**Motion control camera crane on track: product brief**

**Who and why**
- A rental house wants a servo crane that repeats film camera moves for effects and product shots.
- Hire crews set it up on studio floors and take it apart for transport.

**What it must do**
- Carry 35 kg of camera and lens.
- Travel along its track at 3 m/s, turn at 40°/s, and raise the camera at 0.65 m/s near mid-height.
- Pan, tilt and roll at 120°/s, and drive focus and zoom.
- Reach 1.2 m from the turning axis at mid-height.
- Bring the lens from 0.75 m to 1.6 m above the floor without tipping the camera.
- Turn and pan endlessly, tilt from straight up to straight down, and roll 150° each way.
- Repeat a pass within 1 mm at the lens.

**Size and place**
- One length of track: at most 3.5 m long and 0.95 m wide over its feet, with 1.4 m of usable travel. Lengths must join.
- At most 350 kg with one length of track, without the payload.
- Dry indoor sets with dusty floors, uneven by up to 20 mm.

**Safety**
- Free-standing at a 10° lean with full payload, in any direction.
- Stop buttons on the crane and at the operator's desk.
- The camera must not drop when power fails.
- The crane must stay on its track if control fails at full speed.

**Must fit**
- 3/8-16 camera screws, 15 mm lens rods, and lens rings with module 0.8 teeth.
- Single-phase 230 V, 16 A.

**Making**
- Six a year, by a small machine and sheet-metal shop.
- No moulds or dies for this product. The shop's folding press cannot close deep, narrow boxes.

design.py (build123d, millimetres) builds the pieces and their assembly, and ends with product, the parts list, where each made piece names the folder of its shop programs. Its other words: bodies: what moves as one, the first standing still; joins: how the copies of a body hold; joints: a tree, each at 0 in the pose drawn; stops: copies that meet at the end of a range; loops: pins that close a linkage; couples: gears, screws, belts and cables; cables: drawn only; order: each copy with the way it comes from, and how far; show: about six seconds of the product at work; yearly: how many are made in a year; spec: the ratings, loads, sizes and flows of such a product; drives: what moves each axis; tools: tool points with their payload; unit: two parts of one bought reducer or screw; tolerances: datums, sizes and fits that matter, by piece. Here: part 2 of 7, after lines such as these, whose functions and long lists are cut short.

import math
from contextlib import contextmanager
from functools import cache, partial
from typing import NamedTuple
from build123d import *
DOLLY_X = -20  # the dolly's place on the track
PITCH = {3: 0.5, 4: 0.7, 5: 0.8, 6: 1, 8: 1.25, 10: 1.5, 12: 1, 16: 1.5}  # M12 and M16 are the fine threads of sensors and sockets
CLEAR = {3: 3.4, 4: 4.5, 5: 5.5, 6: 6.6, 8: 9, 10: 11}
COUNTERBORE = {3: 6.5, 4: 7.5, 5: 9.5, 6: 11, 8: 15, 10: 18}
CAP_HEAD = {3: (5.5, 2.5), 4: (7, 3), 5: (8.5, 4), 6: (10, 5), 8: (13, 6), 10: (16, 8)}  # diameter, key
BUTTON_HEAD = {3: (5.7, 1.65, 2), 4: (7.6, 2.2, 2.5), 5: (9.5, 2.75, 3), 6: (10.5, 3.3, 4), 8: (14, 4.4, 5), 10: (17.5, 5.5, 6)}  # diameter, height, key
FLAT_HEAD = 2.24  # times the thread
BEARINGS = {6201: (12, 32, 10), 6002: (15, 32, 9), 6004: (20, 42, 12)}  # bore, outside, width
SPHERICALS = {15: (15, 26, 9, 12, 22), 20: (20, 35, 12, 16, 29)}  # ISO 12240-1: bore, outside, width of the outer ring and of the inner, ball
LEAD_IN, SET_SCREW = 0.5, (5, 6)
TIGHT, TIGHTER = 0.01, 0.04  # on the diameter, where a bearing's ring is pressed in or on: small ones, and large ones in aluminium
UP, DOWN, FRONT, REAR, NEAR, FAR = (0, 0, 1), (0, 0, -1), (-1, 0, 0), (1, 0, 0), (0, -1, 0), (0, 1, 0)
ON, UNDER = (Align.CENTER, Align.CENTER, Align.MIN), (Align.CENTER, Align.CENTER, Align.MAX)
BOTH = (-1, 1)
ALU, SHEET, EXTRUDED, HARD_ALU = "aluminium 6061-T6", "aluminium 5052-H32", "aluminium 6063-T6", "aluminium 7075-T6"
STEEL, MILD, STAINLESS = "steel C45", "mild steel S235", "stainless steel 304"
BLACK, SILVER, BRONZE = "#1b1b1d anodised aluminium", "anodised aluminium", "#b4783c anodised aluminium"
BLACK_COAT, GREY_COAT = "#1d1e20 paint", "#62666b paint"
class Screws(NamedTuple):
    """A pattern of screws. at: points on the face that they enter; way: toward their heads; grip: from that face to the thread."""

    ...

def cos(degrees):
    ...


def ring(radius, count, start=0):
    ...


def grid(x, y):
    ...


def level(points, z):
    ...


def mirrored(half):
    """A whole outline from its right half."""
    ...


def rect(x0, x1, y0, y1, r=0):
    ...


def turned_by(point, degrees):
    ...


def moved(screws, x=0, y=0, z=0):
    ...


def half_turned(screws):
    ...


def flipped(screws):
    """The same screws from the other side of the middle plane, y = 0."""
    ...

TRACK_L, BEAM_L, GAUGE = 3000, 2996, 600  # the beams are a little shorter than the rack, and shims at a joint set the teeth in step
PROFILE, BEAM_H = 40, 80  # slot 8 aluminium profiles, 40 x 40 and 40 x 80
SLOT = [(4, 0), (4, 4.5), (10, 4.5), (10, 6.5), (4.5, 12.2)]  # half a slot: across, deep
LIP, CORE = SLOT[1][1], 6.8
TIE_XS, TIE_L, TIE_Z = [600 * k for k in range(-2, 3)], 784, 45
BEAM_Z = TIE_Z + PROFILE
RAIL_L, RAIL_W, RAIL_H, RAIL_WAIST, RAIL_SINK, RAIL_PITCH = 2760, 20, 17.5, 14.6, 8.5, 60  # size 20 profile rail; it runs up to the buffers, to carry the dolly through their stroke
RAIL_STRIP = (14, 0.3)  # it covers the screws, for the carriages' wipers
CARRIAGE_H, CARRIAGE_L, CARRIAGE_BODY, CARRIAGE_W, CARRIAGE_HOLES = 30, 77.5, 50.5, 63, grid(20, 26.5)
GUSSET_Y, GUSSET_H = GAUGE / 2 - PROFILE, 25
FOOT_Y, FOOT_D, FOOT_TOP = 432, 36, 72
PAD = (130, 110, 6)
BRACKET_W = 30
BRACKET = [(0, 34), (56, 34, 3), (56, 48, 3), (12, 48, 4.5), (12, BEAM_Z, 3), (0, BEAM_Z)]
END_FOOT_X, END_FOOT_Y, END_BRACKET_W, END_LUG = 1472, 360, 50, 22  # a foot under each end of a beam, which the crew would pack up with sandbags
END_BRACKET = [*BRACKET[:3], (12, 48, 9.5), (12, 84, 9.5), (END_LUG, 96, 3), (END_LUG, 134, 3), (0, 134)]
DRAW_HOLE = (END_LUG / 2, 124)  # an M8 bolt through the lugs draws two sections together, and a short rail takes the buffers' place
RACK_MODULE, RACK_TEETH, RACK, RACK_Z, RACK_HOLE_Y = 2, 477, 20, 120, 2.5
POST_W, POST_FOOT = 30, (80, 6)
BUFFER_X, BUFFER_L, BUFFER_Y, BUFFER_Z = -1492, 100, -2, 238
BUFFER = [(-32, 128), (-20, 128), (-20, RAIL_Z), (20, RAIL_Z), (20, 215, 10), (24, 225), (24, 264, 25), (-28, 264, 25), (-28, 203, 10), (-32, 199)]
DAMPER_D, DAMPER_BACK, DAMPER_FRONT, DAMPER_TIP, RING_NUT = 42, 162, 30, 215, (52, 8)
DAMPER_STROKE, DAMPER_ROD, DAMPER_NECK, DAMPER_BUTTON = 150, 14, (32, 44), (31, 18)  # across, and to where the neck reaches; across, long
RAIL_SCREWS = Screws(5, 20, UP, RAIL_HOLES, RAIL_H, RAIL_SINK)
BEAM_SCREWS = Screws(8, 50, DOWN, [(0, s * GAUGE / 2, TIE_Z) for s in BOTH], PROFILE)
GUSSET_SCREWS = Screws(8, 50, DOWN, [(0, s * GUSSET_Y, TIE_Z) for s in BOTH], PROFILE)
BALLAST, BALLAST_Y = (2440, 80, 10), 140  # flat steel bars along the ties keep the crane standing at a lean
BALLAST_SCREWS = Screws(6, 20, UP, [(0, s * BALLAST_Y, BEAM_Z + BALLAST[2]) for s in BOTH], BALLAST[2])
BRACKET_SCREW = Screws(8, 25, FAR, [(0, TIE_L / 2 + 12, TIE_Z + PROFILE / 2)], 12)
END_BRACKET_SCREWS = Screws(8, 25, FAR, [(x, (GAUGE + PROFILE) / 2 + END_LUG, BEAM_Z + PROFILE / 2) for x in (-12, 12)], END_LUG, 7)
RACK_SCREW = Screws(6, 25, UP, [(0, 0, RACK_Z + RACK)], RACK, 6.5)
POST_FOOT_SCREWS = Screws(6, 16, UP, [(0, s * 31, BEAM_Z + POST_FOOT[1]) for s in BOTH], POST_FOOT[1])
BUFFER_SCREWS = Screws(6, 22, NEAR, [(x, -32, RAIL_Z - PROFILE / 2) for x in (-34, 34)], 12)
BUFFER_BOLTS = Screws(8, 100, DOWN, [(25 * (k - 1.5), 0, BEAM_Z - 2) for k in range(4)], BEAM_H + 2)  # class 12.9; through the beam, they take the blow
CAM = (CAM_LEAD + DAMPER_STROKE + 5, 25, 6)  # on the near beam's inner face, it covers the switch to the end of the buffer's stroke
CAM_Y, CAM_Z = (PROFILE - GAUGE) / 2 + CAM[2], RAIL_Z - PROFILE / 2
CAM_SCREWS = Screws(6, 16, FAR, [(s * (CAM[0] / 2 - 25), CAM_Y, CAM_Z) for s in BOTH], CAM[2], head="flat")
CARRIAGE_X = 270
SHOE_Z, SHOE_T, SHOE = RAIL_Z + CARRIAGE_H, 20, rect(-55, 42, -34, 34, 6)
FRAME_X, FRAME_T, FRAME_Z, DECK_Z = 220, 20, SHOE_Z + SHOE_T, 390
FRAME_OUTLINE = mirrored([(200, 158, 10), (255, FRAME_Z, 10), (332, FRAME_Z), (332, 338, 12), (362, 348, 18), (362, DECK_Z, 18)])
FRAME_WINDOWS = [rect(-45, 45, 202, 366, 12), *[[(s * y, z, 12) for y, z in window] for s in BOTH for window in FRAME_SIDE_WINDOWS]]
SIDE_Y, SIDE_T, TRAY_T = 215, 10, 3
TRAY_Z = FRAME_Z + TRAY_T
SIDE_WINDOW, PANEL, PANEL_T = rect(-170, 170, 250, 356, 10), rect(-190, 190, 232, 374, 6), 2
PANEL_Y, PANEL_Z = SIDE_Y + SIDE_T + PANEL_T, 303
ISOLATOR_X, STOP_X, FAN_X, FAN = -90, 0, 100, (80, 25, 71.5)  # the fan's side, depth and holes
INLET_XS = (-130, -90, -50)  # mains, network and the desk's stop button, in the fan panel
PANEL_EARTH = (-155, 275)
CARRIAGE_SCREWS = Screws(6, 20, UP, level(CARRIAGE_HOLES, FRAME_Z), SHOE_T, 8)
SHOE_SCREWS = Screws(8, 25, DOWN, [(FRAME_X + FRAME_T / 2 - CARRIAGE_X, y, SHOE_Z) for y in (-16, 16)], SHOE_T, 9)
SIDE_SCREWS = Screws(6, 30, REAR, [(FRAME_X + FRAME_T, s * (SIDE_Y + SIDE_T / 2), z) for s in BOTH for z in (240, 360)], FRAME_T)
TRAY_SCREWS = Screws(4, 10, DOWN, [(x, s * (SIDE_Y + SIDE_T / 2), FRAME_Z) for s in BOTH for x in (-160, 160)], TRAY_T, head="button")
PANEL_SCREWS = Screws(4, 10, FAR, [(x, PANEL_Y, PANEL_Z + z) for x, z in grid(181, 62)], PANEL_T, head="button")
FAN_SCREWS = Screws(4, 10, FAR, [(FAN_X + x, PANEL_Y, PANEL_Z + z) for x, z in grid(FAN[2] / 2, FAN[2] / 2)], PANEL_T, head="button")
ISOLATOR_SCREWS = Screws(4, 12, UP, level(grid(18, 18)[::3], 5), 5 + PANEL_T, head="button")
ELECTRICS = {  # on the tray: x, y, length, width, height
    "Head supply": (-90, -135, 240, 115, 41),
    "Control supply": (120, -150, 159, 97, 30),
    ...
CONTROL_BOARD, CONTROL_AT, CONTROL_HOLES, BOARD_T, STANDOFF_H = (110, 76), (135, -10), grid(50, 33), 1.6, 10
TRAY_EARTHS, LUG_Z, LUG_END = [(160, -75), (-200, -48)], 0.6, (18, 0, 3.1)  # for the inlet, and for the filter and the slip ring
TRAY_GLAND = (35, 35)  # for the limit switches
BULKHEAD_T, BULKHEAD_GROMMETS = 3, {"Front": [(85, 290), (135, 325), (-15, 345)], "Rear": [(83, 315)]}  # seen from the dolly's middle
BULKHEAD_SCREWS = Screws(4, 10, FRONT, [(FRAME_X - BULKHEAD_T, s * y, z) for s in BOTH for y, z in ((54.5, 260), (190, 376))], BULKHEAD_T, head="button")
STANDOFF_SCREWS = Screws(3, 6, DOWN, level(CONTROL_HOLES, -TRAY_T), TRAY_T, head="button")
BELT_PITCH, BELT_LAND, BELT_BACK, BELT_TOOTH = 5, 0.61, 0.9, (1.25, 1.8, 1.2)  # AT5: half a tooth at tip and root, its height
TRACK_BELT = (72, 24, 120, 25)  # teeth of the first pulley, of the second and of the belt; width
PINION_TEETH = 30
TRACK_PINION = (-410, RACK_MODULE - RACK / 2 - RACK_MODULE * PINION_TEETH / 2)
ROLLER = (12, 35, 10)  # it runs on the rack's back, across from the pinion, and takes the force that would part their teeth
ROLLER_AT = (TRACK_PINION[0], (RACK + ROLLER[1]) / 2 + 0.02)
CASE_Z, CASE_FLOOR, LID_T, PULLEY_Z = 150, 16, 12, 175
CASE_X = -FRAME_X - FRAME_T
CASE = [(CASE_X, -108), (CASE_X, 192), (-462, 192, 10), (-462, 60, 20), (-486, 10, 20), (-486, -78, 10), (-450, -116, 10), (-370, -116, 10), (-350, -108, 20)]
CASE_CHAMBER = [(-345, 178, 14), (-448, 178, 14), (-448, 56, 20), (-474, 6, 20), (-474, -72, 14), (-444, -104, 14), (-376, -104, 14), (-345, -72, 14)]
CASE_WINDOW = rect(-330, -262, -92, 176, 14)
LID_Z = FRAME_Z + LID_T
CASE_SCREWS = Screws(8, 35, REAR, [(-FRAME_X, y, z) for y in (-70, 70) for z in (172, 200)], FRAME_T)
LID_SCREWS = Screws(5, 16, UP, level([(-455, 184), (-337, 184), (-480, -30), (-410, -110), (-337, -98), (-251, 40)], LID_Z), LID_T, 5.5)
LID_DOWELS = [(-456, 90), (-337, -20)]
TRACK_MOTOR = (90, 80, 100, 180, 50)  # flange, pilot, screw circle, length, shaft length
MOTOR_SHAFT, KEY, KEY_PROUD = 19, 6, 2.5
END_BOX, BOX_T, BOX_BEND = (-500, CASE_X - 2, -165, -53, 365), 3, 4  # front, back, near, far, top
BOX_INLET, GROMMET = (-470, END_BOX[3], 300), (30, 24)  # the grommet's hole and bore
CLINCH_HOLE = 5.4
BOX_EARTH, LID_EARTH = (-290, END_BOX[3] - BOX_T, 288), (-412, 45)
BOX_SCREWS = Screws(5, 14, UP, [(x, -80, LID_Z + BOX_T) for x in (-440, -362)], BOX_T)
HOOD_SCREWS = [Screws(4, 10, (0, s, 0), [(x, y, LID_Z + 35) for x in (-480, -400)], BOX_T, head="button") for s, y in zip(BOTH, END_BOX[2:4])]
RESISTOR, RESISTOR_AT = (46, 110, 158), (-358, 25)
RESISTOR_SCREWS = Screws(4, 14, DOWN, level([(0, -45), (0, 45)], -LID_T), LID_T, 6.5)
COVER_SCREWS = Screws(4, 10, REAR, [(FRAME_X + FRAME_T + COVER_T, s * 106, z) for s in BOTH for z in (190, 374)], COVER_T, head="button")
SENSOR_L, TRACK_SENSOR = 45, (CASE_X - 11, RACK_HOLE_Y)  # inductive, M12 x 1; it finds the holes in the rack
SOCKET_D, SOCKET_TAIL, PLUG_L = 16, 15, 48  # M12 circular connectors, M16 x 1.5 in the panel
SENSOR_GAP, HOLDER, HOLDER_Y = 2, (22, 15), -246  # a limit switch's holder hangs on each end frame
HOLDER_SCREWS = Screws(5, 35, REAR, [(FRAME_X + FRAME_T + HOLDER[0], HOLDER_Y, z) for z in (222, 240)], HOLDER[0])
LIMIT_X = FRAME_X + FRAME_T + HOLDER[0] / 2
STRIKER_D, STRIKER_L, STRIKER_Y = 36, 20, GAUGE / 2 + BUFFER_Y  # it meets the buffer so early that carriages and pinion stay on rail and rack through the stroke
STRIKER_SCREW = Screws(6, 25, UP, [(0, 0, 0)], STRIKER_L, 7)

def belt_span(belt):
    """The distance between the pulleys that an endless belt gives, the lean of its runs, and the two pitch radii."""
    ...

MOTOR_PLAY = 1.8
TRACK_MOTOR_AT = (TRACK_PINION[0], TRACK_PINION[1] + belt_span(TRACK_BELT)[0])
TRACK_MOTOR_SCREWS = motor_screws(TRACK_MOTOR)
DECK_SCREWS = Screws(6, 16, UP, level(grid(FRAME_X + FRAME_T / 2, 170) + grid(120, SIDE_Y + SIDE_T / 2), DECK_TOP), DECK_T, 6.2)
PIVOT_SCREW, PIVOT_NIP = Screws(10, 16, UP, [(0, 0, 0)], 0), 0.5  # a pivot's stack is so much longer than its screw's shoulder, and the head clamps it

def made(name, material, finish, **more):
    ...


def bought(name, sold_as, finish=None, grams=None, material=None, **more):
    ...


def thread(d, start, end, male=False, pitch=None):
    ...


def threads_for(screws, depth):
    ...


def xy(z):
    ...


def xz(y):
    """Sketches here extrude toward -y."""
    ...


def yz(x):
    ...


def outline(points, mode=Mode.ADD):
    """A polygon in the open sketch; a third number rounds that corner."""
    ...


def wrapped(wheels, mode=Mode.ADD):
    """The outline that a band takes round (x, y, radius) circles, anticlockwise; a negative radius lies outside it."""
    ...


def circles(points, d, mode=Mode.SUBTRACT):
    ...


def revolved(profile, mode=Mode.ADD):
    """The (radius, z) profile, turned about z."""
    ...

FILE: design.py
def facing(points, way):
    return Locations(*[Plane(p, z_dir=way).location for p in points])


def holes(points, way, d, depth, lead=0):
    with facing(points, way):
        Cylinder(d / 2, depth, align=UNDER, mode=Mode.SUBTRACT)
        if lead:
            Cone(d / 2, d / 2 + lead, lead, align=UNDER, mode=Mode.SUBTRACT)


def seats(points, way, d, depth):
    holes(points, way, d, depth, LEAD_IN)


def bearing_seat(at, way, bearing, tight=TIGHT):
    seats([at], way, bearing[1] - tight, bearing[2])


def clearance(*patterns):
    for s in patterns:
        holes(s.at, s.way, CLEAR[s.d], s.grip)
        if s.sink:
            holes(s.at, s.way, COUNTERBORE[s.d], s.sink)
        if s.head == "flat":
            with facing(s.at, s.way):
                Cone(CLEAR[s.d] / 2, FLAT_HEAD * s.d / 2, (FLAT_HEAD * s.d - CLEAR[s.d]) / 2, align=UNDER, mode=Mode.SUBTRACT)


def thread_depths(s):
    """How deep a blind hole is tapped for these screws, and how deep it is drilled."""
    depth = math.ceil(s.length + s.sink - s.grip + 1.5 * PITCH[s.d])
    return depth, math.ceil(depth + 2 * PITCH[s.d])


def tapped(s, through=0):
    if through:
        return holes(s.deep(s.grip), s.way, s.d, through)
    depth, drilled = thread_depths(s)
    core = round(s.d - PITCH[s.d] + 0.01, 1)
    holes(s.deep(s.grip), s.way, s.d, depth)
    holes(s.deep(s.grip), s.way, core, drilled)
    with facing(s.deep(s.grip + drilled), s.way):
        Cone(0, core / 2, 0.3 * core, align=UNDER, mode=Mode.SUBTRACT)


def sleeve(outside, bore, start, end, edge=0.4):
    """The profile of a bush with its outer edges broken."""
    return [(bore / 2, start), (outside / 2 - edge, start), (outside / 2, start + edge), (outside / 2, end - edge), (outside / 2 - edge, end), (bore / 2, end)]


def gear(module, teeth, start=0, backlash=0.1):
    """Involute teeth of 20 degrees in the open sketch, one of them at the start angle."""
    pitch = module * teeth / 2
    base, radii = pitch * cos(20), (pitch - 1.25 * module, pitch, pitch + module)

    def involute(r):
        angle = math.acos(min(base / r, 1))
        return math.degrees(math.tan(angle) - angle)

    half = [math.degrees((math.pi * module - 2 * backlash) / (4 * pitch)) + involute(pitch) - involute(r) for r in radii]
    flanks = [[Vector(*turned_by((r, 0), start + 360 * k / teeth + side * h)) for r, h in list(zip(radii, half))[::-side]] for k in range(teeth) for side in BOTH]
    edges = []
    for this, following in zip(flanks, flanks[1:] + flanks[:1]):
        edges += [Edge.make_three_point_arc(*this) if teeth < 100 else Edge.make_line(this[0], this[2]), Edge.make_line(this[2], following[0])]
    add(Face(Wire(edges)))


def flat_facets(facets, thickness, radius):
    """For sheet folded along a chain of flat facets: each facet less its bend zones, with its normal, and each bend's edge, axis point and angle."""
    corners = [[Vector(p) for p in facet] for facet in facets]
    normals = [sum((a.cross(b) for a, b in zip(c, c[1:] + c[:1])), Vector()).normalized() for c in corners]
    flats, bends = [list(c) for c in corners], []
    for k in range(len(facets) - 1):
        a, b = [p for p in corners[k] if any((p - q).length < 1e-6 for q in corners[k + 1])]
        along, angle = (b - a).normalized(), normals[k].get_angle(normals[k + 1])
        inward = [normals[i].cross(along) * math.copysign(1, sum((p - a).dot(normals[i].cross(along)) for p in corners[i])) for i in (k, k + 1)]
        reach = -radius if inward[1].dot(normals[k]) < 0 else radius + thickness
        back, spans = abs(reach) * math.tan(math.radians(angle / 2)), []
        for i, way in zip((k, k + 1), inward):
            kept, cuts = [], []
            for p, q in zip(flats[i], flats[i][1:] + flats[i][:1]):
                u, v = (p - a).dot(way) - back, (q - a).dot(way) - back
                kept += [p] * (u > 0)
                if u * v < 0:
                    kept.append(p + (q - p) * (u / (u - v)))
                    cuts.append((kept[-1] - a).dot(along))
            flats[i] = kept
            spans.append(sorted(cuts))
        start, end = (a + inward[0] * back + along * s for s in (max(s[0] for s in spans), min(s[-1] for s in spans)))
        bends.append((start, end, start + normals[k] * reach, angle))
    return flats, normals, bends


def folded(facets, thickness, radius):
    """Sheet that lies on the facets, on the side from which their corners run anticlockwise; radius is inside the bends."""
    flats, normals, bends = flat_facets(facets, thickness, radius)
    for k, (flat, normal) in enumerate(zip(flats, normals)):
        extrude(Face(Wire.make_polygon(flat)), thickness, dir=normal)
        if k < len(bends):
            start, end, centre, angle = bends[k]
            edge = Face(Wire.make_polygon([start, end, end + normal * thickness, start + normal * thickness]))
            add(Solid.revolve(edge, angle, Axis(centre, normal.cross(normals[k + 1]))))


def seen_from_outside(facets, inside):
    """The facets of a hollow shape, each with its corners anticlockwise from outside."""
    corners = [[Vector(p) - Vector(inside) for p in facet] for facet in facets]
    return [facet if sum(a.cross(b).dot(c[0]) for a, b in zip(c, c[1:] + c[:1])) > 0 else facet[::-1] for facet, c in zip(facets, corners)]


def strip(left, right):
    """The facets between two lines of corners."""
    return [[left[k], left[k + 1], right[k + 1], right[k]] for k in range(len(left) - 1)]


# ================================================================ Standard parts
def hex_socket(z, key, depth):
    with BuildSketch(xy(z)) as socket:
        RegularPolygon(key / 2, 6, major_radius=False)
    extrude(socket.sketch, -depth, mode=Mode.SUBTRACT)


def make_screw(head, d, length):
    tip = min(0.12 * d, 0.6)
    shank = [(0, -length), (d / 2 - tip, -length), (d / 2, tip - length)]
    with BuildPart() as screw:
        if head == "cap":
            across, key = CAP_HEAD[d]
            revolved([*shank, (d / 2, 0), (across / 2, 0), (across / 2, 0.9 * d), (across / 2 - 0.1 * d, d), (0, d)])
            hex_socket(d, key, 0.55 * d)
        elif head == "button":
            across, height, key = BUTTON_HEAD[d]
            revolved([*shank, (d / 2, 0), (across / 2, 0), (across / 2, 0.2 * height), (0.4 * across, 0.65 * height), (0.23 * across, height), (0, height)])
            hex_socket(height, key, 0.6 * height)
        else:
            revolved([*shank, (d / 2, (1 - FLAT_HEAD) * d / 2), (FLAT_HEAD * d / 2, 0), (0, 0)])
            hex_socket(0, round(0.62 * d * 2) / 2, 0.4 * d)
    return screw.part


def make_nut(d, across, height):
    with BuildPart() as nut:
        with BuildSketch():
            RegularPolygon(across / 2, 6, major_radius=False)
            Circle(d / 2, mode=Mode.SUBTRACT)
        extrude(amount=height)
        revolved([(0, 0), (across / 2, 0), (0.6 * across, 0.1 * across), (0.6 * across, height - 0.1 * across), (across / 2, height), (0, height)], Mode.INTERSECT)
    return nut.part


def make_ring(outside, bore, width, edge=0.3):
    with BuildPart() as part:
        revolved(sleeve(outside, bore, 0, width, edge))
    return part.part


def make_spherical_ring(size, outer):
    """About the ball's centre."""
    bore, outside, narrow, wide, ball = SPHERICALS[size]
    with BuildPart() as part:
        if outer:
            revolved(sleeve(outside, 0, -narrow / 2, narrow / 2))
            Sphere(ball / 2 + 0.02, mode=Mode.SUBTRACT)
        else:
            Sphere(ball / 2)
            revolved(sleeve(outside, bore, -wide / 2, wide / 2), Mode.INTERSECT)
    return part.part


for size, rating, grams in ((15, 17, 12), (20, 31, 31)):
    for side, outer in (("outer", True), ("inner", False)):
        sold_as = f"spherical plain bearing GE{size}, bore {size}, outside {SPHERICALS[size][1]}, PTFE lined, {rating} kN"
        bought(f"Spherical bearing {size} {side} ring", sold_as, "ground steel", grams, "bearing steel")(partial(make_spherical_ring, size, outer))
for number, (bore, outside, width) in BEARINGS.items():
    land = bore + 0.32 * (outside - bore)
    bought(f"Bearing {number} outer ring", f"BEARING {number}")(partial(make_ring, outside, land + 0.6, width))
    bought(f"Bearing {number} inner ring", f"BEARING {number}")(partial(make_ring, land, bore, width, 0.1))
bought("Lock nut M10", "ISO4035 M10")(partial(make_nut, 10, 16, 5))
bought("Washer M5", "ISO7089 M5")(partial(make_ring, 10, 5.3, 1, 0.1))
bought("Washer M10", "ISO7089 M10")(partial(make_ring, 20, 10.5, 2, 0.1))
bought("Large washer M8", "large washer ISO 7093, for M8", "zinc steel", 6, "mild steel")(partial(make_ring, 24, 8.4, 2))


@bought("Set screw M5x6 with thread lock", f"ISO4026 M5x{SET_SCREW[1]}", "blackened steel")
def make_set_screw():
    r, length = SET_SCREW[0] / 2, SET_SCREW[1]
    with BuildPart() as screw:
        revolved([(0, -length), (r - 0.6, -length), (r, 0.6 - length), (r, 0), (0, 0)])
        hex_socket(0, 2.5, 2.3)
    return screw.part


# ================================================================ Track
def slot_section(height):
    """The outline and the holes of a slot profile, 40 wide."""
    rows = [PROFILE * k - (height - PROFILE) / 2 for k in range(height // PROFILE)]
    corners = []
    for turn, (along, out, places) in enumerate([(PROFILE, height, [0]), (height, PROFILE, rows)] * 2):
        face = [(2 - along / 2, 0), *[(at + u, deep) for at in places for u, deep in [*[(-u, d) for u, d in SLOT], *SLOT[::-1]]], (along / 2 - 2, 0)]
        corners += [tuple(round(v, 3) for v in turned_by((u, deep - out / 2), 90 * turn)) for u, deep in face]
    cores = [[(round(u, 3), round(v + row, 3)) for u, v in ring(CORE / 2, 16)] for row in rows]
    room = mirrored([(4, -9), (8, -9), (12, -6), (17, -6), (17, 6), (12, 6), (8, 9), (4, 9)])
    hollows = [[(u + du, v + dv) for du, dv in ((-3, -3), (3, -3), (3, 3), (-3, 3))] for u, v in grid(PROFILE / 2 - 5, height / 2 - 5)]
    return corners, cores + hollows + [room] * (len(rows) - 1)


def slot_profile(height):
    corners, voids = slot_section(height)
    outline(corners)
    for void in voids:
        outline(void, Mode.SUBTRACT)


@made("Rail beam", EXTRUDED, SILVER)
def make_rail_beam():
    with BuildPart() as beam:
        with BuildSketch(Plane.YZ):
            slot_profile(BEAM_H)
        extrude(amount=BEAM_L / 2, both=True)
        holes([(s * (BUFFER_X + BUFFER_L / 2) + p[0], 0, BEAM_H / 2) for s in BOTH for p in BUFFER_BOLTS.at], UP, CLEAR[BUFFER_BOLTS.d], BEAM_H)
    return beam.part


@made("Cross tie", EXTRUDED, SILVER)
def make_cross_tie():
    with BuildPart() as tie:
        with BuildSketch(Plane.XZ), Locations((0, TIE_Z + PROFILE / 2)):
            slot_profile(PROFILE)
        extrude(amount=TIE_L / 2, both=True)
        clearance(BEAM_SCREWS, GUSSET_SCREWS)
        for s in BOTH:
            holes([(0, s * TIE_L / 2, TIE_Z + PROFILE / 2)], (0, s, 0), BRACKET_SCREW.d, thread_depths(BRACKET_SCREW)[0])
    return tie.part


@made("Gusset", EXTRUDED, SILVER)
def make_gusset():
    with BuildPart() as gusset:
        with BuildSketch():
            slot_profile(PROFILE)
        extrude(amount=2 * GUSSET_H)
        split(bisect_by=Plane((0, 0, GUSSET_H), z_dir=(0, -1, 1)), keep=Keep.BOTTOM)
        holes([(0, 0, 0)], DOWN, GUSSET_SCREWS.d, thread_depths(GUSSET_SCREWS)[0])
    return gusset.part


@made("Ballast bar", MILD, BLACK_COAT)
def make_ballast_bar():
    with BuildPart() as bar:
        with BuildSketch(xy(BEAM_Z)):
            RectangleRounded(*BALLAST[:2], 3)
            circles([(x, 0) for x in TIE_XS], CLEAR[BALLAST_SCREWS.d])
        extrude(amount=BALLAST[2])
    return bar.part


@made("Foot bracket", ALU, BLACK, threads=[thread(10, (0, FOOT_Y, BRACKET[0][1]), (0, FOOT_Y, BRACKET[2][1]))])
def make_foot_bracket():
    with BuildPart() as bracket:
        with BuildSketch(Plane.YZ), Locations((TIE_L / 2, 0)):
            outline(BRACKET)
        extrude(amount=BRACKET_W / 2, both=True)
        clearance(BRACKET_SCREW)
        holes([(0, FOOT_Y, BRACKET[2][1])], UP, 10, BRACKET[2][1] - BRACKET[0][1])
    return bracket.part


@made("End bracket", ALU, BLACK, threads=[thread(10, (0, END_FOOT_Y, BRACKET[0][1]), (0, END_FOOT_Y, BRACKET[2][1]))])
def make_end_bracket():
    face = (GAUGE + PROFILE) / 2
    with BuildPart() as bracket:
        with BuildSketch(Plane.YZ):
            with Locations((face, 0)):
                outline(END_BRACKET)
            circles([(face + DRAW_HOLE[0], DRAW_HOLE[1])], CLEAR[8])
        extrude(amount=END_BRACKET_W / 2, both=True)
        clearance(END_BRACKET_SCREWS)
        holes([(0, END_FOOT_Y, BRACKET[2][1])], UP, 10, BRACKET[2][1] - BRACKET[0][1])
    return bracket.part


@bought("Levelling foot", "all-steel levelling foot M10 x 50, base 36, 500 kg", "blackened steel", 75, "steel", threads=[thread(10, (0, 0, 24), (0, 0, FOOT_TOP), True)])
def make_levelling_foot():
    with BuildPart() as foot:
        revolved([(0, PAD[2]), (FOOT_D / 2, PAD[2]), (FOOT_D / 2, 11, 2), (8, 17), (8, 24), (5, 24), (5, FOOT_TOP - 1), (4, FOOT_TOP), (0, FOOT_TOP)])
        hex_socket(FOOT_TOP, 5, 5)
    return foot.part


@made("Floor pad", "plywood", "plywood")
def make_floor_pad():
    with BuildPart() as pad:
        with BuildSketch():
            RectangleRounded(*PAD[:2], 3)
        extrude(amount=PAD[2])
    return pad.part


def make_slot_nut(d):
    with BuildPart() as nut:
        with BuildSketch(Plane.YZ):
            outline(mirrored([(4.35, -6.4), (6.75, -4), (6.75, 0), (3.9, 0), (3.9, 1.2)]))
        extrude(amount=11, both=True)
        holes([(0, 0, 1.2)], UP, d, 7.6)
    return nut.part


for d in (5, 6, 8):
    bought(f"Slot nut M{d}", f"T-slot nut M{d} for slot 8", "zinc steel", 12, "mild steel", threads=[thread(d, (0, 0, 1.2), (0, 0, -6.4))])(partial(make_slot_nut, d))


def rail_section(play=0.0):
    wide, waist = RAIL_W / 2 + play, RAIL_WAIST / 2 + play
    return mirrored([(wide, 0), (wide, 5), (waist, 8), (waist, 10.5), (wide, 13.2), (wide, RAIL_H - 1.5 + play), (wide - 1.5, RAIL_H + play)])


def make_profile_rail(length, screws, covered=False):
    with BuildPart() as rail:
        with BuildSketch(Plane.YZ):
            outline(rail_section())
        extrude(amount=length / 2, both=True)
        clearance(screws)
        if covered:
            add(make_rail_strip(), mode=Mode.SUBTRACT)
    return rail.part


def make_rail_strip():
    with BuildPart() as cover:
        with Locations((0, 0, RAIL_H)):
            Box(RAIL_L, *RAIL_STRIP, align=UNDER)
    return cover.part


def make_carriage():
    with BuildPart() as carriage:
        with BuildSketch(Plane.YZ):
            outline(mirrored([(21, 4.6), (21, 20), (CARRIAGE_W / 2, 20), (CARRIAGE_W / 2, CARRIAGE_H)]))
        extrude(amount=CARRIAGE_BODY / 2, both=True)
        with BuildSketch(Plane.YZ):  # end caps with wipers
            outline(rect(-20.5, 20.5, 5, CARRIAGE_H - 1, 2))
        extrude(amount=CARRIAGE_L / 2, both=True)
        with BuildSketch(Plane.YZ):
            outline(rail_section(0.06))
        extrude(amount=CARRIAGE_L, both=True, mode=Mode.SUBTRACT)
        holes(level(CARRIAGE_HOLES, CARRIAGE_H), UP, 6, 10)
    return carriage.part


CARRIAGE_THREADS = [thread(6, (x, y, CARRIAGE_H), (x, y, CARRIAGE_H - 10)) for x, y in CARRIAGE_HOLES]
TRACK_RAIL = "profile rail and carriages 20, flanged, 2760 long, with self-adhesive cover strip, 17.8 kN"
bought("Track rail", TRACK_RAIL, "#4a4c4e steel", 6100, "bearing steel")(partial(make_profile_rail, RAIL_L, RAIL_SCREWS, True))
bought("Rail cover strip", TRACK_RAIL, "#4a4c4e steel", 90, "stainless steel")(make_rail_strip)
bought("Track carriage", TRACK_RAIL, "ground steel", 400, "bearing steel", threads=CARRIAGE_THREADS)(make_carriage)


@made("Rack post", ALU, BLACK)
def make_rack_post():
    (length, thick), w = POST_FOOT, POST_W / 2
    with BuildPart() as post:
        with BuildSketch(Plane.YZ):
            outline(mirrored([(length / 2, BEAM_Z), (length / 2, BEAM_Z + thick, 2), (w, BEAM_Z + thick, 9.5), (w, RACK_Z)]))
        extrude(amount=w, both=True)
        clearance(POST_FOOT_SCREWS)
        tapped(RACK_SCREW)
    return post.part


@bought("Rack", "ground rack, module 2, 20 x 20, 477 teeth, hardened, ends cut for joining", "ground steel", 8300, "steel C45")
def make_rack():
    step, slope, mesh = math.pi * RACK_MODULE, math.tan(math.radians(20)), DOLLY_X + TRACK_PINION[0]
    tip, root = -RACK / 2, 2.25 * RACK_MODULE - RACK / 2
    mouth, floor = step / 4 + RACK_MODULE * slope, step / 4 - 1.25 * RACK_MODULE * slope
    start = mesh - step * math.floor((TRACK_L / 2 + mesh) / step)
    end = start + RACK_TEETH * step
    teeth = [(start + k * step + u, y) for k in range(RACK_TEETH) for u, y in ((floor, root), (mouth, tip), (step - mouth, tip), (step - floor, root))]
    with BuildPart() as rack:
        with BuildSketch(xy(RACK_Z)):
            outline([(start, root), *teeth, (end, root), (end, RACK / 2), (start, RACK / 2)])
        extrude(amount=RACK)
        clearance(RACK_SCREW._replace(at=[(x, RACK_HOLE_Y, RACK_Z + RACK) for x in range(TIE_XS[0], TIE_XS[-1] + 1, 300)]))
    return rack.part


@made("Buffer block", ALU, SILVER)
def make_buffer_block():
    with BuildPart() as block:
        with BuildSketch(Plane.YZ):
            outline(BUFFER)
            circles([(BUFFER_Y, BUFFER_Z)], DAMPER_D + 1)
        extrude(amount=BUFFER_L / 2, both=True)
        clearance(BUFFER_SCREWS)
        tapped(BUFFER_BOLTS)
    return block.part


@bought("Buffer damper", "hydraulic safety shock absorber for emergency stops, M42 x 1.5, stroke 150, 1700 J", "blackened steel", 1900, "steel", threads=[thread(DAMPER_D, (0, 0, -BUFFER_L - DAMPER_BACK), (0, 0, DAMPER_FRONT), True, 1.5)])
def make_buffer_damper():
    r, back = DAMPER_D / 2, -BUFFER_L - DAMPER_BACK
    neck, rod, button, under = DAMPER_NECK[0] / 2, DAMPER_ROD / 2, DAMPER_BUTTON[0] / 2, DAMPER_TIP - DAMPER_BUTTON[1]
    with BuildPart() as damper:  # it stops the loaded dolly from full speed without motor or brake; one piece, with its plunger out
        revolved([(0, back), (r - 1, back), (r, back + 1), (r, DAMPER_FRONT), (neck, DAMPER_FRONT), (neck, DAMPER_NECK[1]), (rod, DAMPER_NECK[1]), (rod, under), (button, under, 1), (button, DAMPER_TIP, 3), (0, DAMPER_TIP)])
    return damper.part


bought("Buffer ring nut", "ring nut M42 x 1.5", "blackened steel", 50, "steel", threads=[thread(DAMPER_D, (0, 0, 0), (0, 0, RING_NUT[1]), pitch=1.5)])(partial(make_ring, RING_NUT[0], DAMPER_D, RING_NUT[1], 1))


@made("Limit cam", MILD, BLACK_COAT)
def make_limit_cam():
    with BuildPart() as cam:
        with BuildSketch(xz(CAM_Y)), Locations((0, CAM_Z)):
            RectangleRounded(*CAM[:2], 2)
        extrude(amount=CAM[2])
        clearance(CAM_SCREWS)
    return cam.part


# ================================================================ Dolly
def box_screws(name):
    length, width = ELECTRICS[name][2:4]
    return Screws(4, 8, DOWN, level(grid(length / 2 - 12, width / 2 - 12)[::3], -TRAY_T), TRAY_T, head="button")


@made("Dolly shoe", ALU, BLACK)
def make_dolly_shoe():
    with BuildPart() as shoe:
        with BuildSketch(xy(SHOE_Z)):
            outline(SHOE)
        extrude(amount=SHOE_T)
        clearance(CARRIAGE_SCREWS, SHOE_SCREWS)
    return shoe.part


@made("Dolly end frame", ALU, BLACK)
def make_dolly_end_frame():
    with BuildPart() as frame:
        with BuildSketch(yz(FRAME_X)):
            outline(FRAME_OUTLINE)
            for window in FRAME_WINDOWS:
                outline(window, Mode.SUBTRACT)
        extrude(amount=FRAME_T)
        clearance(SIDE_SCREWS, half_turned(CASE_SCREWS))
        for s in BOTH:
            tapped(moved(SHOE_SCREWS, CARRIAGE_X, s * GAUGE / 2))
        tapped(DECK_SCREWS.only(lambda x, y, z: x > FRAME_X))
        tapped(COVER_SCREWS)
        tapped(BULKHEAD_SCREWS)
        tapped(HOLDER_SCREWS)
        tapped(flipped(HOLDER_SCREWS))
        holes([(FRAME_X + FRAME_T, s * STRIKER_Y, BUFFER_Z) for s in BOTH], REAR, STRIKER_SCREW.d, FRAME_T)
    return frame.part


@made("Buffer striker", ALU, BLACK)
def make_buffer_striker():
    with BuildPart() as striker:
        revolved(sleeve(STRIKER_D, 0, -STRIKER_L, 0, LEAD_IN))
        clearance(STRIKER_SCREW)
    return striker.part


HOLDER_FACE = (LIMIT_X, HOLDER_Y - HOLDER[1] / 2, CAM_Z)


@made("Limit switch holder", ALU, BLACK, threads=[thread(12, HOLDER_FACE, Vector(HOLDER_FACE) + Vector(0, HOLDER[1]))])
def make_limit_switch_holder():
    with BuildPart() as holder:
        with BuildSketch(xz(HOLDER_FACE[1])):
            outline(rect(FRAME_X + FRAME_T, FRAME_X + FRAME_T + HOLDER[0], CAM_Z - 12, 248, 2))
        extrude(amount=-HOLDER[1])
        holes([HOLDER_FACE], NEAR, 12, HOLDER[1])
        clearance(HOLDER_SCREWS)
    return holder.part


@made("Dolly side plate", ALU, BLACK)
def make_dolly_side_plate():
    with BuildPart() as plate:
        with BuildSketch(xz(SIDE_Y + SIDE_T)):
            outline(rect(-FRAME_X, FRAME_X, TRAY_Z, DECK_Z))
            outline(SIDE_WINDOW, Mode.SUBTRACT)
        extrude(amount=SIDE_T)
        for screws in (SIDE_SCREWS, half_turned(SIDE_SCREWS), TRAY_SCREWS, DECK_SCREWS):
            tapped(screws.only(lambda x, y, z: y > SIDE_Y))
        tapped(PANEL_SCREWS, SIDE_T)
    return plate.part


@made("Dolly tray", SHEET, BLACK)
def make_dolly_tray():
    with BuildPart() as tray:
        with BuildSketch(xy(FRAME_Z)):
            RectangleRounded(2 * FRAME_X - 1, 2 * (SIDE_Y + SIDE_T) + 4, 3)
            circles(TRAY_EARTHS, CLEAR[5])
            circles([TRAY_GLAND], SOCKET_D + 0.2)
        extrude(amount=TRAY_T)
        clearance(TRAY_SCREWS, moved(STANDOFF_SCREWS, *CONTROL_AT, TRAY_Z), *[moved(box_screws(name), *at[:2], TRAY_Z) for name, at in ELECTRICS.items()])
    return tray.part


def make_bulkhead(end):
    """It shuts an end frame's windows against fingers."""
    with BuildPart() as bulkhead:
        with BuildSketch(yz(FRAME_X)):
            outline(rect(0.5 - SIDE_Y, SIDE_Y - 0.5, TRAY_Z + 0.5, DECK_Z - 0.5, 3))
            circles(BULKHEAD_GROMMETS[end], GROMMET[0])
        extrude(amount=-BULKHEAD_T)
        clearance(BULKHEAD_SCREWS)
    return bulkhead.part


@made("Front bulkhead", SHEET, BLACK)
def make_front_bulkhead():
    return make_bulkhead("Front")


@made("Rear bulkhead", SHEET, BLACK)
def make_rear_bulkhead():
    return make_bulkhead("Rear")


@made("Switch panel", SHEET, BLACK)
def make_switch_panel():
    with BuildPart() as panel:
        with BuildSketch(xz(PANEL_Y)):
            outline(PANEL)
            circles([(ISOLATOR_X, PANEL_Z)], 10.5)
            circles([(ISOLATOR_X + x, PANEL_Z + z) for x, z in grid(18, 18)], CLEAR[4])
            circles([(STOP_X, PANEL_Z)], 22.3)
            circles([PANEL_EARTH], CLEAR[5])
            with Locations((FAN_X, PANEL_Z)), GridLocations(12, 0, 8, 1):
                SlotOverall(70, 5, rotation=90, mode=Mode.SUBTRACT)
        extrude(amount=PANEL_T)
        clearance(PANEL_SCREWS)
    return panel.part


@made("Fan panel", SHEET, BLACK)
def make_fan_panel():
    with BuildPart() as panel:
        with BuildSketch(xz(PANEL_Y)):
            outline(PANEL)
            for k in range(-3, 4):
                with Locations((FAN_X + 10 * k, PANEL_Z)):
                    SlotOverall(2 * math.sqrt(38**2 - (10 * k) ** 2), 6, rotation=90, mode=Mode.SUBTRACT)
            circles([(x, PANEL_Z) for x in INLET_XS], SOCKET_D + 0.2)
            circles([PANEL_EARTH], CLEAR[5])
        extrude(amount=PANEL_T)
        clearance(PANEL_SCREWS, FAN_SCREWS)
    return panel.part


def make_electric_box(name):
    """A closed unit with cooling slots along one side and a row of terminals on top."""
    length, width, height = ELECTRICS[name][2:]
    with BuildPart() as box:
        Box(length, width, height - 8, align=ON)
        with Locations((0, 0, height - 8)):
            Box(length - 10, 14, 8, align=ON)
        with Locations((0, width / 2, height / 2)), GridLocations(12, 0, int(length / 12) - 1, 1):
            Box(5, 6, height / 2, mode=Mode.SUBTRACT)
        holes(box_screws(name).deep(TRAY_T), DOWN, 4, 7)
    return box.part


for name, sold_as, finish, grams in (
    ("Head supply", "enclosed power supply 48 V 1000 W, universal input", "aluminium", 1400),
    ("Control supply", "enclosed power supply 24 V 150 W, universal input", "aluminium", 480),
    ("Track servo drive", "servo drive 100 to 240 V 1.5 kW, 25 A peak, dynamic brake, limit inputs, safe torque off, safe brake control, safely limited speed by position", "dark grey plastic", 1500),
    ("Servo drive", "servo drive 100 to 240 V 750 W, 12 A peak, dynamic brake, limit inputs, safe torque off", "dark grey plastic", 1100),
    ("Mains filter", "mains filter 250 V 16 A with two 16 A fuses", "zinc steel", 300),
    ("Contactor", "safety contactor 25 A, 24 V coil, linked contacts", "grey plastic", 480),
    ("Safety relay", "safety relay 24 V, two channels, instant contacts and contacts delayed 0.1 to 3 s", "yellow plastic", 240),
    ("Shunt regulator", "shunt regulator 53 V, 25 W, 700 W peak", "aluminium", 90),
):
    bought(name, sold_as, finish, grams, "aluminium", threads=threads_for(box_screws(name), 7))(partial(make_electric_box, name))


bought("Toothed lock washer", "toothed lock washer DIN 6798, for M5", "zinc steel", 0.3, "spring steel")(partial(make_ring, 10, 5.3, LUG_Z, 0.1))
bought("Earth nut", "ISO4032 M5")(partial(make_nut, 5, 8, 4.7))


@bought("Earth lug", "crimp ring terminal M5, for wires to 6 mm2", "tin", 1.5, "copper")
def make_earth_lug():
    with BuildPart() as lug:
        with BuildSketch():
            wrapped([(0, 0, 5), (10, 0, 2)])
            Circle(2.65, mode=Mode.SUBTRACT)
        extrude(amount=0.8)
        with facing([(LUG_END[0], 0, LUG_END[2] - LUG_Z)], REAR):
            Cylinder(2.4, 9, align=UNDER)
    return lug.part


@bought("Standoff", "hexagon standoff M3 x 10, tapped through, brass", "brass", 1.7, "brass", threads=[thread(3, (0, 0, 0), (0, 0, STANDOFF_H))])
def make_standoff():
    return make_nut(3, 5.5, STANDOFF_H)


def bare_board(size, places):
    with BuildSketch() as board:
        RectangleRounded(*size, 3)
        circles(places, 3.2)
    extrude(board.sketch, BOARD_T)


@made("Control board", "FR4", "green")
def make_control_board():
    with BuildPart() as board:
        bare_board(CONTROL_BOARD, CONTROL_HOLES)
    return board.part

@bought("Fan", "axial fan 80 x 80 x 25, 24 V 2 W, threaded corners", "black plastic", 85, "pbt", threads=[thread(4, (x, y, 0), (x, y, FAN[1])) for x, y in grid(FAN[2] / 2, FAN[2] / 2)])
def make_fan():
    with BuildPart() as fan:
        with BuildSketch():
            RectangleRounded(FAN[0], FAN[0], 4)
            Circle(FAN[0] / 2 - 2, mode=Mode.SUBTRACT)
            Circle(17)
            with PolarLocations(FAN[0] / 4 + 7, 7):
                Rectangle(FAN[0] / 2 - 14, 1.5, rotation=20)
            circles(grid(FAN[2] / 2, FAN[2] / 2), 4)
        extrude(amount=FAN[1])
    return fan.part


GUARD_SCREWS = Screws(4, 10, UP, level(grid(FAN[2] / 2, FAN[2] / 2), FAN[1] + 2), 2, head="button")


@bought("Finger guard", "finger guard for an 80 mm fan", "black plastic", 8, "pa6")
def make_finger_guard():
    with BuildPart() as guard:
        with BuildSketch(xy(FAN[1])):
            RectangleRounded(FAN[0], FAN[0], 4)
            for r in range(38, 10, -7):
                Circle(r, mode=Mode.SUBTRACT)
                Circle(r - 5)
            Rectangle(FAN[0], 2)
            Rectangle(2, FAN[0])
        extrude(amount=GUARD_SCREWS.grip)
        clearance(GUARD_SCREWS)
    return guard.part


ISOLATOR = "rotary isolator 2-pole 20 A 250 V, plate 48 x 48"


@bought("Isolator knob", ISOLATOR, "red plastic", 17, "pa6")
def make_isolator_knob():
    with BuildPart() as knob:
        with BuildSketch():
            RectangleRounded(48, 48, 3)
        extrude(amount=5)
        Cylinder(14.5, 11, align=ON)
        Box(9, 34, 25, align=ON)
        clearance(ISOLATOR_SCREWS)
    return knob.part


@bought("Isolator switch", ISOLATOR, "black plastic", 60, "pa6", threads=threads_for(ISOLATOR_SCREWS, 8))
def make_isolator_switch():
    with BuildPart() as switch:
        with Locations((0, 0, -PANEL_T)):
            Box(43, 43, 30, align=UNDER)
        Cylinder(4, PANEL_T, align=UNDER)
        holes(ISOLATOR_SCREWS.deep(ISOLATOR_SCREWS.grip), UP, 4, 8)
    return switch.part


@bought("Emergency stop button", "emergency stop button 22 mm, 40 mm head, two NC contacts 250 V 6 A", "red plastic", 55, "pa6", threads=[thread(22, (0, 0, 0), (0, 0, -13), True, 1.5)])
def make_emergency_stop_button():
    with BuildPart() as button:
        revolved([(0, -47), (10, -47), (10, -13), (11, -13), (11, 0), (14.75, 0), (14.75, 11), (11, 11), (11, 20), (20, 24), (20, 39, 8), (0, 39)])
    return button.part


bought("Stop button nut", "fixing ring M22 x 1.5", "grey plastic", 4, "pa6", threads=[thread(22, (0, 0, 0), (0, 0, 6), pitch=1.5)])(partial(make_ring, 29, 22, 6))
bought("Socket nut", "panel nut M16 x 1.5", "nickel", 3, "brass", threads=[thread(SOCKET_D, (0, 0, 0), (0, 0, 4))])(partial(make_nut, SOCKET_D, 19, 4))


def make_socket():
    with BuildPart() as socket:
        revolved([(0, -SOCKET_TAIL), (7.5, -SOCKET_TAIL), (8, 0.5 - SOCKET_TAIL), (8, 0), (10, 0), (10, 3.5), (9.5, 4), (6, 4), (6, -5), (0, -5)])
    return socket.part


def make_plug():
    with BuildPart() as plug:
        revolved([(0, -4), (6, -4), (6, 4), (9, 4), (9, 16), (7.5, 16), (7.5, PLUG_L - 12), (5.5, PLUG_L), (0, PLUG_L)])
    return plug.part


for socket, plug, rating in (("Socket", "Plug", "power and signal, 63 V 16 A"), ("Mains inlet", "Mains connector", "K-coded, with a leading earth pin, 630 V 16 A")):
    bought(socket, f"keyed circular panel socket M12, {rating}", "nickel", 20, "brass", threads=[thread(SOCKET_D, (0, 0, 0), (0, 0, -SOCKET_TAIL), True), thread(12, (0, 0, 4), (0, 0, -5))])(make_socket)
    bought(plug, f"keyed circular cable plug M12, {rating}", "nickel", 28, "brass", threads=[thread(12, (0, 0, 4), (0, 0, -4), True)])(make_plug)


@bought("Proximity switch", "inductive proximity switch M12 x 1, 24 V, home and limit", "#a8322a plastic", 30, "brass", threads=[thread(12, (0, 0, 0), (0, 0, SENSOR_L - 10), True)])
def make_proximity_switch():
    with BuildPart() as sensor:
        revolved([(0, 0), (5.5, 0), (6, 0.5), (6, SENSOR_L - 10), (5, SENSOR_L - 10), (4, SENSOR_L), (0, SENSOR_L)])
    return sensor.part


@bought("Grommet", "easy-fit rubber grommet with a tapered lip, for a 30 mm hole, bore 24, 3 mm panel", "black rubber", 3.5, "rubber")
def make_grommet():
    (hole, bore), rim, panel = (d / 2 for d in GROMMET), 18.5, 3
    with BuildPart() as grommet:
        revolved([(bore, -panel - 3), (hole - 0.5, -panel - 3), (hole + 0.8, -panel), (hole, -panel), (hole, 0), (rim, 0), (rim, 2.2, 0.8), (bore, 2.2, 0.8)])
    return grommet.part


@bought("Clinch nut M4", "CLINCH M4")
def make_clinch_nut():
    with BuildPart() as nut:
        revolved([(2, -0.9), (CLINCH_HOLE / 2, -0.9), (CLINCH_HOLE / 2, 0), (3.95, 0), (3.95, 2), (2, 2)])
    return nut.part


bought("Sensor nut", "thin nut M12 x 1", "nickel", 3, "brass", threads=[thread(12, (0, 0, 0), (0, 0, 4))])(partial(make_nut, 12, 17, 4))


# ================================================================ Belts, motors and the track drive
def on_belt(belt, s, h=0.0):
    """The point s along the loop from the top of the first pulley, h outside the pitch line."""
    span, a, r1, r2 = belt_span(belt)
    run, wrap = span * math.cos(a), r2 * (math.pi - 2 * a)
    if s < run:
        return (r1 + h) * math.sin(a) + s * math.cos(a), (r1 + h) * math.cos(a) - s * math.sin(a)
    if s < run + wrap:
        t = math.pi / 2 - a - (s - run) / r2
        return span + (r2 + h) * math.cos(t), (r2 + h) * math.sin(t)
    s -= run + wrap
    if s < run:
        return span + (r2 + h) * math.sin(a) - s * math.cos(a), -(r2 + h) * math.cos(a) - s * math.sin(a)
    t = a - math.pi / 2 - (s - run) / r1
    return (r1 + h) * math.cos(t), (r1 + h) * math.sin(t)


def make_belt(belt):
    span, a, r1, r2 = belt_span(belt)
    tip, root, high = BELT_TOOTH
    teeth = [on_belt(belt, (k + 0.5) * BELT_PITCH + u, -BELT_LAND - h) for k in range(belt[2]) for u, h in ((-root, 0), (-tip, high), (tip, high), (root, 0))]
    (x1, y1), (x2, y2) = on_belt(belt, 0, BELT_BACK), on_belt(belt, span * math.cos(a), BELT_BACK)
    with BuildPart() as loop:
        with BuildSketch(xy(3)):
            with BuildLine():
                Line((x1, y1), (x2, y2))
                ThreePointArc((x2, y2), (span + r2 + BELT_BACK, 0), (x2, -y2))
                Line((x2, -y2), (x1, -y1))
                ThreePointArc((x1, -y1), (-r1 - BELT_BACK, 0), (x1, y1))
            make_face()
            outline(teeth, Mode.SUBTRACT)
        extrude(amount=belt[3])
    return loop.part


def make_pulley(belt, second, bore, key):
    """A flanged pulley in the belt's frame, with a keyway toward +x."""
    span, a, *radii = belt_span(belt)
    r, count = radii[second] - BELT_LAND, belt[second]
    x, y = on_belt(belt, BELT_PITCH * (math.ceil(span * math.cos(a) / BELT_PITCH) + 0.5 if second else belt[2] - 0.5))
    start, (tip, root, high) = math.degrees(math.atan2(y, x - span * second)), BELT_TOOTH
    with BuildPart() as pulley:
        with BuildSketch(xy(2)):
            outline([turned_by((r - h, u), start + 360 * k / count) for k in range(count) for u, h in ((-root - 0.1, 0.1), (-tip - 0.1, high + 0.2), (tip + 0.1, high + 0.2), (root + 0.1, 0.1))])
        extrude(amount=belt[3] + 2)
        with Locations((0, 0, 0), (0, 0, belt[3] + 4)):
            Cylinder(r + 2.5, 2, align=ON)
        with BuildSketch():
            Circle(bore / 2)
            outline(rect(0, bore / 2 + KEY_PROUD + 0.2, -key / 2, key / 2))
        extrude(amount=belt[3] + 6, mode=Mode.SUBTRACT)
        holes([(-r, 0, belt[3] / 2 + 3)], FRONT, SET_SCREW[0], r)
    return pulley.part


PULLEYS = {}


def pulley_piece(name, grams, belt, second, bore, key):
    """A stock pulley, bored and keywayed, with a set screw opposite its keyway."""
    z, r = belt[3] / 2 + 3, belt_span(belt)[2 + second] - BELT_LAND
    sold_as = f"timing pulley AT5, {belt[second]} teeth, {belt[3]} mm belt, bore {bore}, keyway, tapped for a set screw"
    bought(name, sold_as, "aluminium", grams, "aluminium", threads=[thread(SET_SCREW[0], (-r, 0, z), (-bore / 2, 0, z))])(partial(make_pulley, belt, second, bore, key))
    PULLEYS[name] = (-bore / 2 - SET_SCREW[1], 0, z), r


def shaft_key(shaft, width, start, end):
    with BuildSketch(yz(0)) as key:
        outline(rect(-width / 2, width / 2, start, end, width / 2 - 0.01))
    extrude(key.sketch, shaft / 2 + KEY_PROUD)


def make_servo_case(motor):
    """The flange's face is z = 0, the shaft points down, the two connectors stand toward +x."""
    side, pilot, circle, length, _ = motor
    with BuildPart() as case:
        with BuildSketch():
            RectangleRounded(side, side, 6)
            circles(ring(circle / 2, 4, 45), CLEAR[6])
        extrude(amount=10)
        for start, end, size in ((10, length - 50, side), (length - 50, length - 48, side - 3), (length - 48, length, side)):
            with BuildSketch(xy(start)) as section:
                Rectangle(size, size)
                chamfer(section.vertices(), 0.18 * side)
                circles(ring(circle / 2, 4, 45), 17)
            extrude(amount=end - start)
        Cylinder(pilot / 2, 3, align=UNDER)
        with facing([(side / 2, 0, length - 25), (side / 2, 0, length - 70)], REAR):
            Cylinder(11, 18, align=ON)
        with Locations(*level(ring(0.4 * side, 4), length)):  # the rear cover's screws
            Cylinder(3.5, 1.5, align=ON)
        holes([(0, 0, -3)], DOWN, MOTOR_SHAFT + 0.1, 40)
    return case.part


def make_servo_rotor(motor):
    with BuildPart() as rotor:
        revolved(sleeve(MOTOR_SHAFT, 0, -motor[4], 36.95, 0.5))
        shaft_key(MOTOR_SHAFT, KEY, 3 - motor[4], 25 - motor[4])
    return rotor.part


TRACK_SERVO = "brushless servo motor 230 V 1.5 kW, 4.8 N m, 3000 rpm, flange 90, spring brake 24 V 8 N m, safety-rated multiturn absolute encoder"
bought("Track motor stator", TRACK_SERVO, BLACK_COAT, 4600, "aluminium")(partial(make_servo_case, TRACK_MOTOR))
bought("Track motor rotor", TRACK_SERVO, "bright steel", 195, "steel")(partial(make_servo_rotor, TRACK_MOTOR))
bought("Track belt", "timing belt AT5, 25 wide, endless, 600 long", "black rubber", 50, "rubber", flexible=True)(partial(make_belt, TRACK_BELT))
pulley_piece("Pinion pulley", 700, TRACK_BELT, 0, 20, KEY)
pulley_piece("Track motor pulley", 65, TRACK_BELT, 1, MOTOR_SHAFT, KEY)


def make_pinion(module, teeth, width, bore, key, start=0, split=0):
    """A split pinion's halves are sprung against both flanks, and leave no backlash; it is one piece."""
    turns = [s * math.degrees(2 * split / (module * teeth)) for s in BOTH] if split else [0]
    with BuildPart() as pinion:
        for k, turn in enumerate(turns):
            with BuildSketch(xy(k * width / 2)):
                gear(module, teeth, start + turn)
                Circle(bore / 2, mode=Mode.SUBTRACT)
                outline(rect(0, bore / 2 + KEY_PROUD + 0.2, -key / 2, key / 2), Mode.SUBTRACT)
            extrude(amount=width / len(turns))
    return pinion.part


bought("Track pinion", "spur gear module 2, 30 teeth, bore 20, keyway, case-hardened and ground", "ground steel", 480, "case-hardening steel 16MnCr5")(partial(make_pinion, RACK_MODULE, PINION_TEETH, 26, 20, KEY))
TRACK_ROLLER = "sealed ball bearing track roller LR201, bore 12, outside 35, 10 wide, 5.5 kN"
bought("Back-up roller tyre", TRACK_ROLLER, "ground steel", 38, "bearing steel")(partial(make_ring, ROLLER[1], 19, ROLLER[2], 0.6))
bought("Back-up roller hub", TRACK_ROLLER, "ground steel", 12, "bearing steel")(partial(make_ring, 18.9, ROLLER[0], ROLLER[2], 0.1))


@bought("Parallel key", "parallel key DIN6885 A 6 x 6 x 20", "bright steel", 5, "steel C45")
def make_parallel_key():
    with BuildPart() as key:
        with BuildSketch(yz(10 + KEY_PROUD - KEY)):
            SlotOverall(20, KEY, rotation=90)
        extrude(amount=KEY)
    return key.part


PINION_Z, KEY_ZS = RACK_Z + 1, (RACK_Z + 14, PULLEY_Z + 15)
PINION_SCREW = Screws(8, 16, DOWN, [(0, 0, PINION_Z - 2)], 2, head="button", locked=True)
bought("Pinion spacer", "steel spacer sleeve, bore 20.1, outside 26, 7 long", "zinc steel", 12, "mild steel")(partial(make_ring, 26, 20.1, 7))


@made("Pinion shaft", STEEL, "bright steel")
def make_pinion_shaft():
    floor, top = CASE_Z + CASE_FLOOR, FRAME_Z + BEARINGS[6002][2]
    r, end = ((BEARINGS[number][0] + TIGHT) / 2 for number in (6004, 6002))
    with BuildPart() as shaft:
        revolved([(0, PINION_Z), (9.5, PINION_Z), (r, PINION_Z + 0.5), (r, floor), (13, floor), (13, PULLEY_Z), (r, PULLEY_Z), (r, FRAME_Z - 0.5), (9.5, FRAME_Z), (end, FRAME_Z), (end, top - 0.5), (end - 0.5, top), (0, top)])
        with BuildSketch(yz(10 + KEY_PROUD - KEY)), Locations(*[(0, z) for z in KEY_ZS]):
            SlotOverall(20, KEY, rotation=90)
        extrude(amount=KEY, mode=Mode.SUBTRACT)
        tapped(PINION_SCREW)
    return shaft.part


@bought("Dowel pin", "ISO2338 5x14")
def make_dowel_pin():
    return make_ring(5, 0, 14, 0.5)


def dowel_holes(points, way, depth=8):
    holes(points, way, 5, depth)


@made("Belt case", ALU, BLACK, threads=[thread(12, (*TRACK_SENSOR, CASE_Z), (*TRACK_SENSOR, CASE_Z + 20))])
def make_belt_case():
    with BuildPart() as case:
        with BuildSketch(xy(CASE_Z)):
            outline(CASE)
            outline(CASE_WINDOW, Mode.SUBTRACT)
        extrude(amount=FRAME_Z - CASE_Z)
        with BuildSketch(xy(CASE_Z + CASE_FLOOR)):
            outline(CASE_CHAMBER)
        extrude(amount=FRAME_Z, mode=Mode.SUBTRACT)
        bearing_seat((*TRACK_PINION, CASE_Z + CASE_FLOOR), UP, BEARINGS[6004])
        holes([(*TRACK_PINION, CASE_Z)], DOWN, 34, CASE_FLOOR)
        holes([(*ROLLER_AT, CASE_Z)], DOWN, PIVOT_SCREW.d, CASE_FLOOR)
        tapped(LID_SCREWS)
        tapped(CASE_SCREWS, CASE_X - CASE_WINDOW[1][0])
        dowel_holes(level(LID_DOWELS, FRAME_Z), UP, 7)
        holes([(*TRACK_SENSOR, CASE_Z)], DOWN, 12, 20)
        holes([(*TRACK_SENSOR, FRAME_Z)], UP, 13, FRAME_Z - CASE_Z - 20)
    return case.part


@made("Belt case lid", ALU, BLACK)
def make_belt_case_lid():
    with BuildPart() as lid:
        with BuildSketch(xy(FRAME_Z)):
            outline(CASE)
            outline(CASE_WINDOW, Mode.SUBTRACT)
        extrude(amount=LID_T)
        seats([(*TRACK_MOTOR_AT, LID_Z)], UP, TRACK_MOTOR[1] + MOTOR_PLAY, LID_T)
        bearing_seat((*TRACK_PINION, FRAME_Z), DOWN, BEARINGS[6002])
        holes([(*TRACK_PINION, LID_Z)], UP, 26, LID_T)
        clearance(LID_SCREWS, moved(RESISTOR_SCREWS, *RESISTOR_AT, LID_Z))
        tapped(moved(TRACK_MOTOR_SCREWS, *TRACK_MOTOR_AT, LID_Z), LID_T)
        tapped(BOX_SCREWS, LID_T)
        holes([(*TRACK_SENSOR, LID_Z)], UP, 13, LID_T)
        holes([(*LID_EARTH, LID_Z)], UP, CLEAR[5], LID_T)
        dowel_holes(level(LID_DOWELS, FRAME_Z), DOWN, LID_T)
    return lid.part


@bought("Braking resistor", "braking resistor 47 ohm 200 W in an aluminium housing", BLACK_COAT, 700, "aluminium", threads=threads_for(RESISTOR_SCREWS, 11))
def make_braking_resistor():
    with BuildPart() as resistor:
        with BuildSketch():
            RectangleRounded(*RESISTOR[:2], 4)
        extrude(amount=RESISTOR[2])
        with Locations((0, 12, RESISTOR[2])):
            Box(30, 60, 1, mode=Mode.SUBTRACT)
        with BuildSketch(xy(RESISTOR[2])), Locations((-10, 12 - RESISTOR[1] / 2)):  # the plug over its terminals
            RegularPolygon(10, 6)
        extrude(amount=8)
        holes(RESISTOR_SCREWS.deep(LID_T), DOWN, 4, 11)
    return resistor.part


def box_facets(*path):
    return strip([(END_BOX[0] + BOX_T, y, z) for y, z in path], [(END_BOX[1], y, z) for y, z in path])


BOX_NEAR, BOX_FAR = END_BOX[2] + BOX_T, END_BOX[3] - BOX_T
BOX_TRAY = box_facets((BOX_NEAR + BOX_T, LID_Z + 45), (BOX_NEAR + BOX_T, LID_Z + BOX_T), (BOX_FAR - BOX_T, LID_Z + BOX_T), (BOX_FAR - BOX_T, LID_Z + 45))
BOX_SEAM = END_BOX[4] - 30  # the brake cannot fold both walls at full height
BOX_HOOD = box_facets((BOX_FAR, BOX_SEAM), (BOX_FAR, END_BOX[4] - BOX_T), (BOX_NEAR, END_BOX[4] - BOX_T), (BOX_NEAR, LID_Z + 1))


@made("End box tray", SHEET, BLACK_COAT)
def make_end_box_tray():
    with BuildPart() as tray:
        folded(BOX_TRAY, BOX_T, BOX_BEND)
        clearance(BOX_SCREWS)
        for screws in HOOD_SCREWS:
            holes(screws.deep(BOX_T), screws.way, CLINCH_HOLE, BOX_T)
    return tray.part
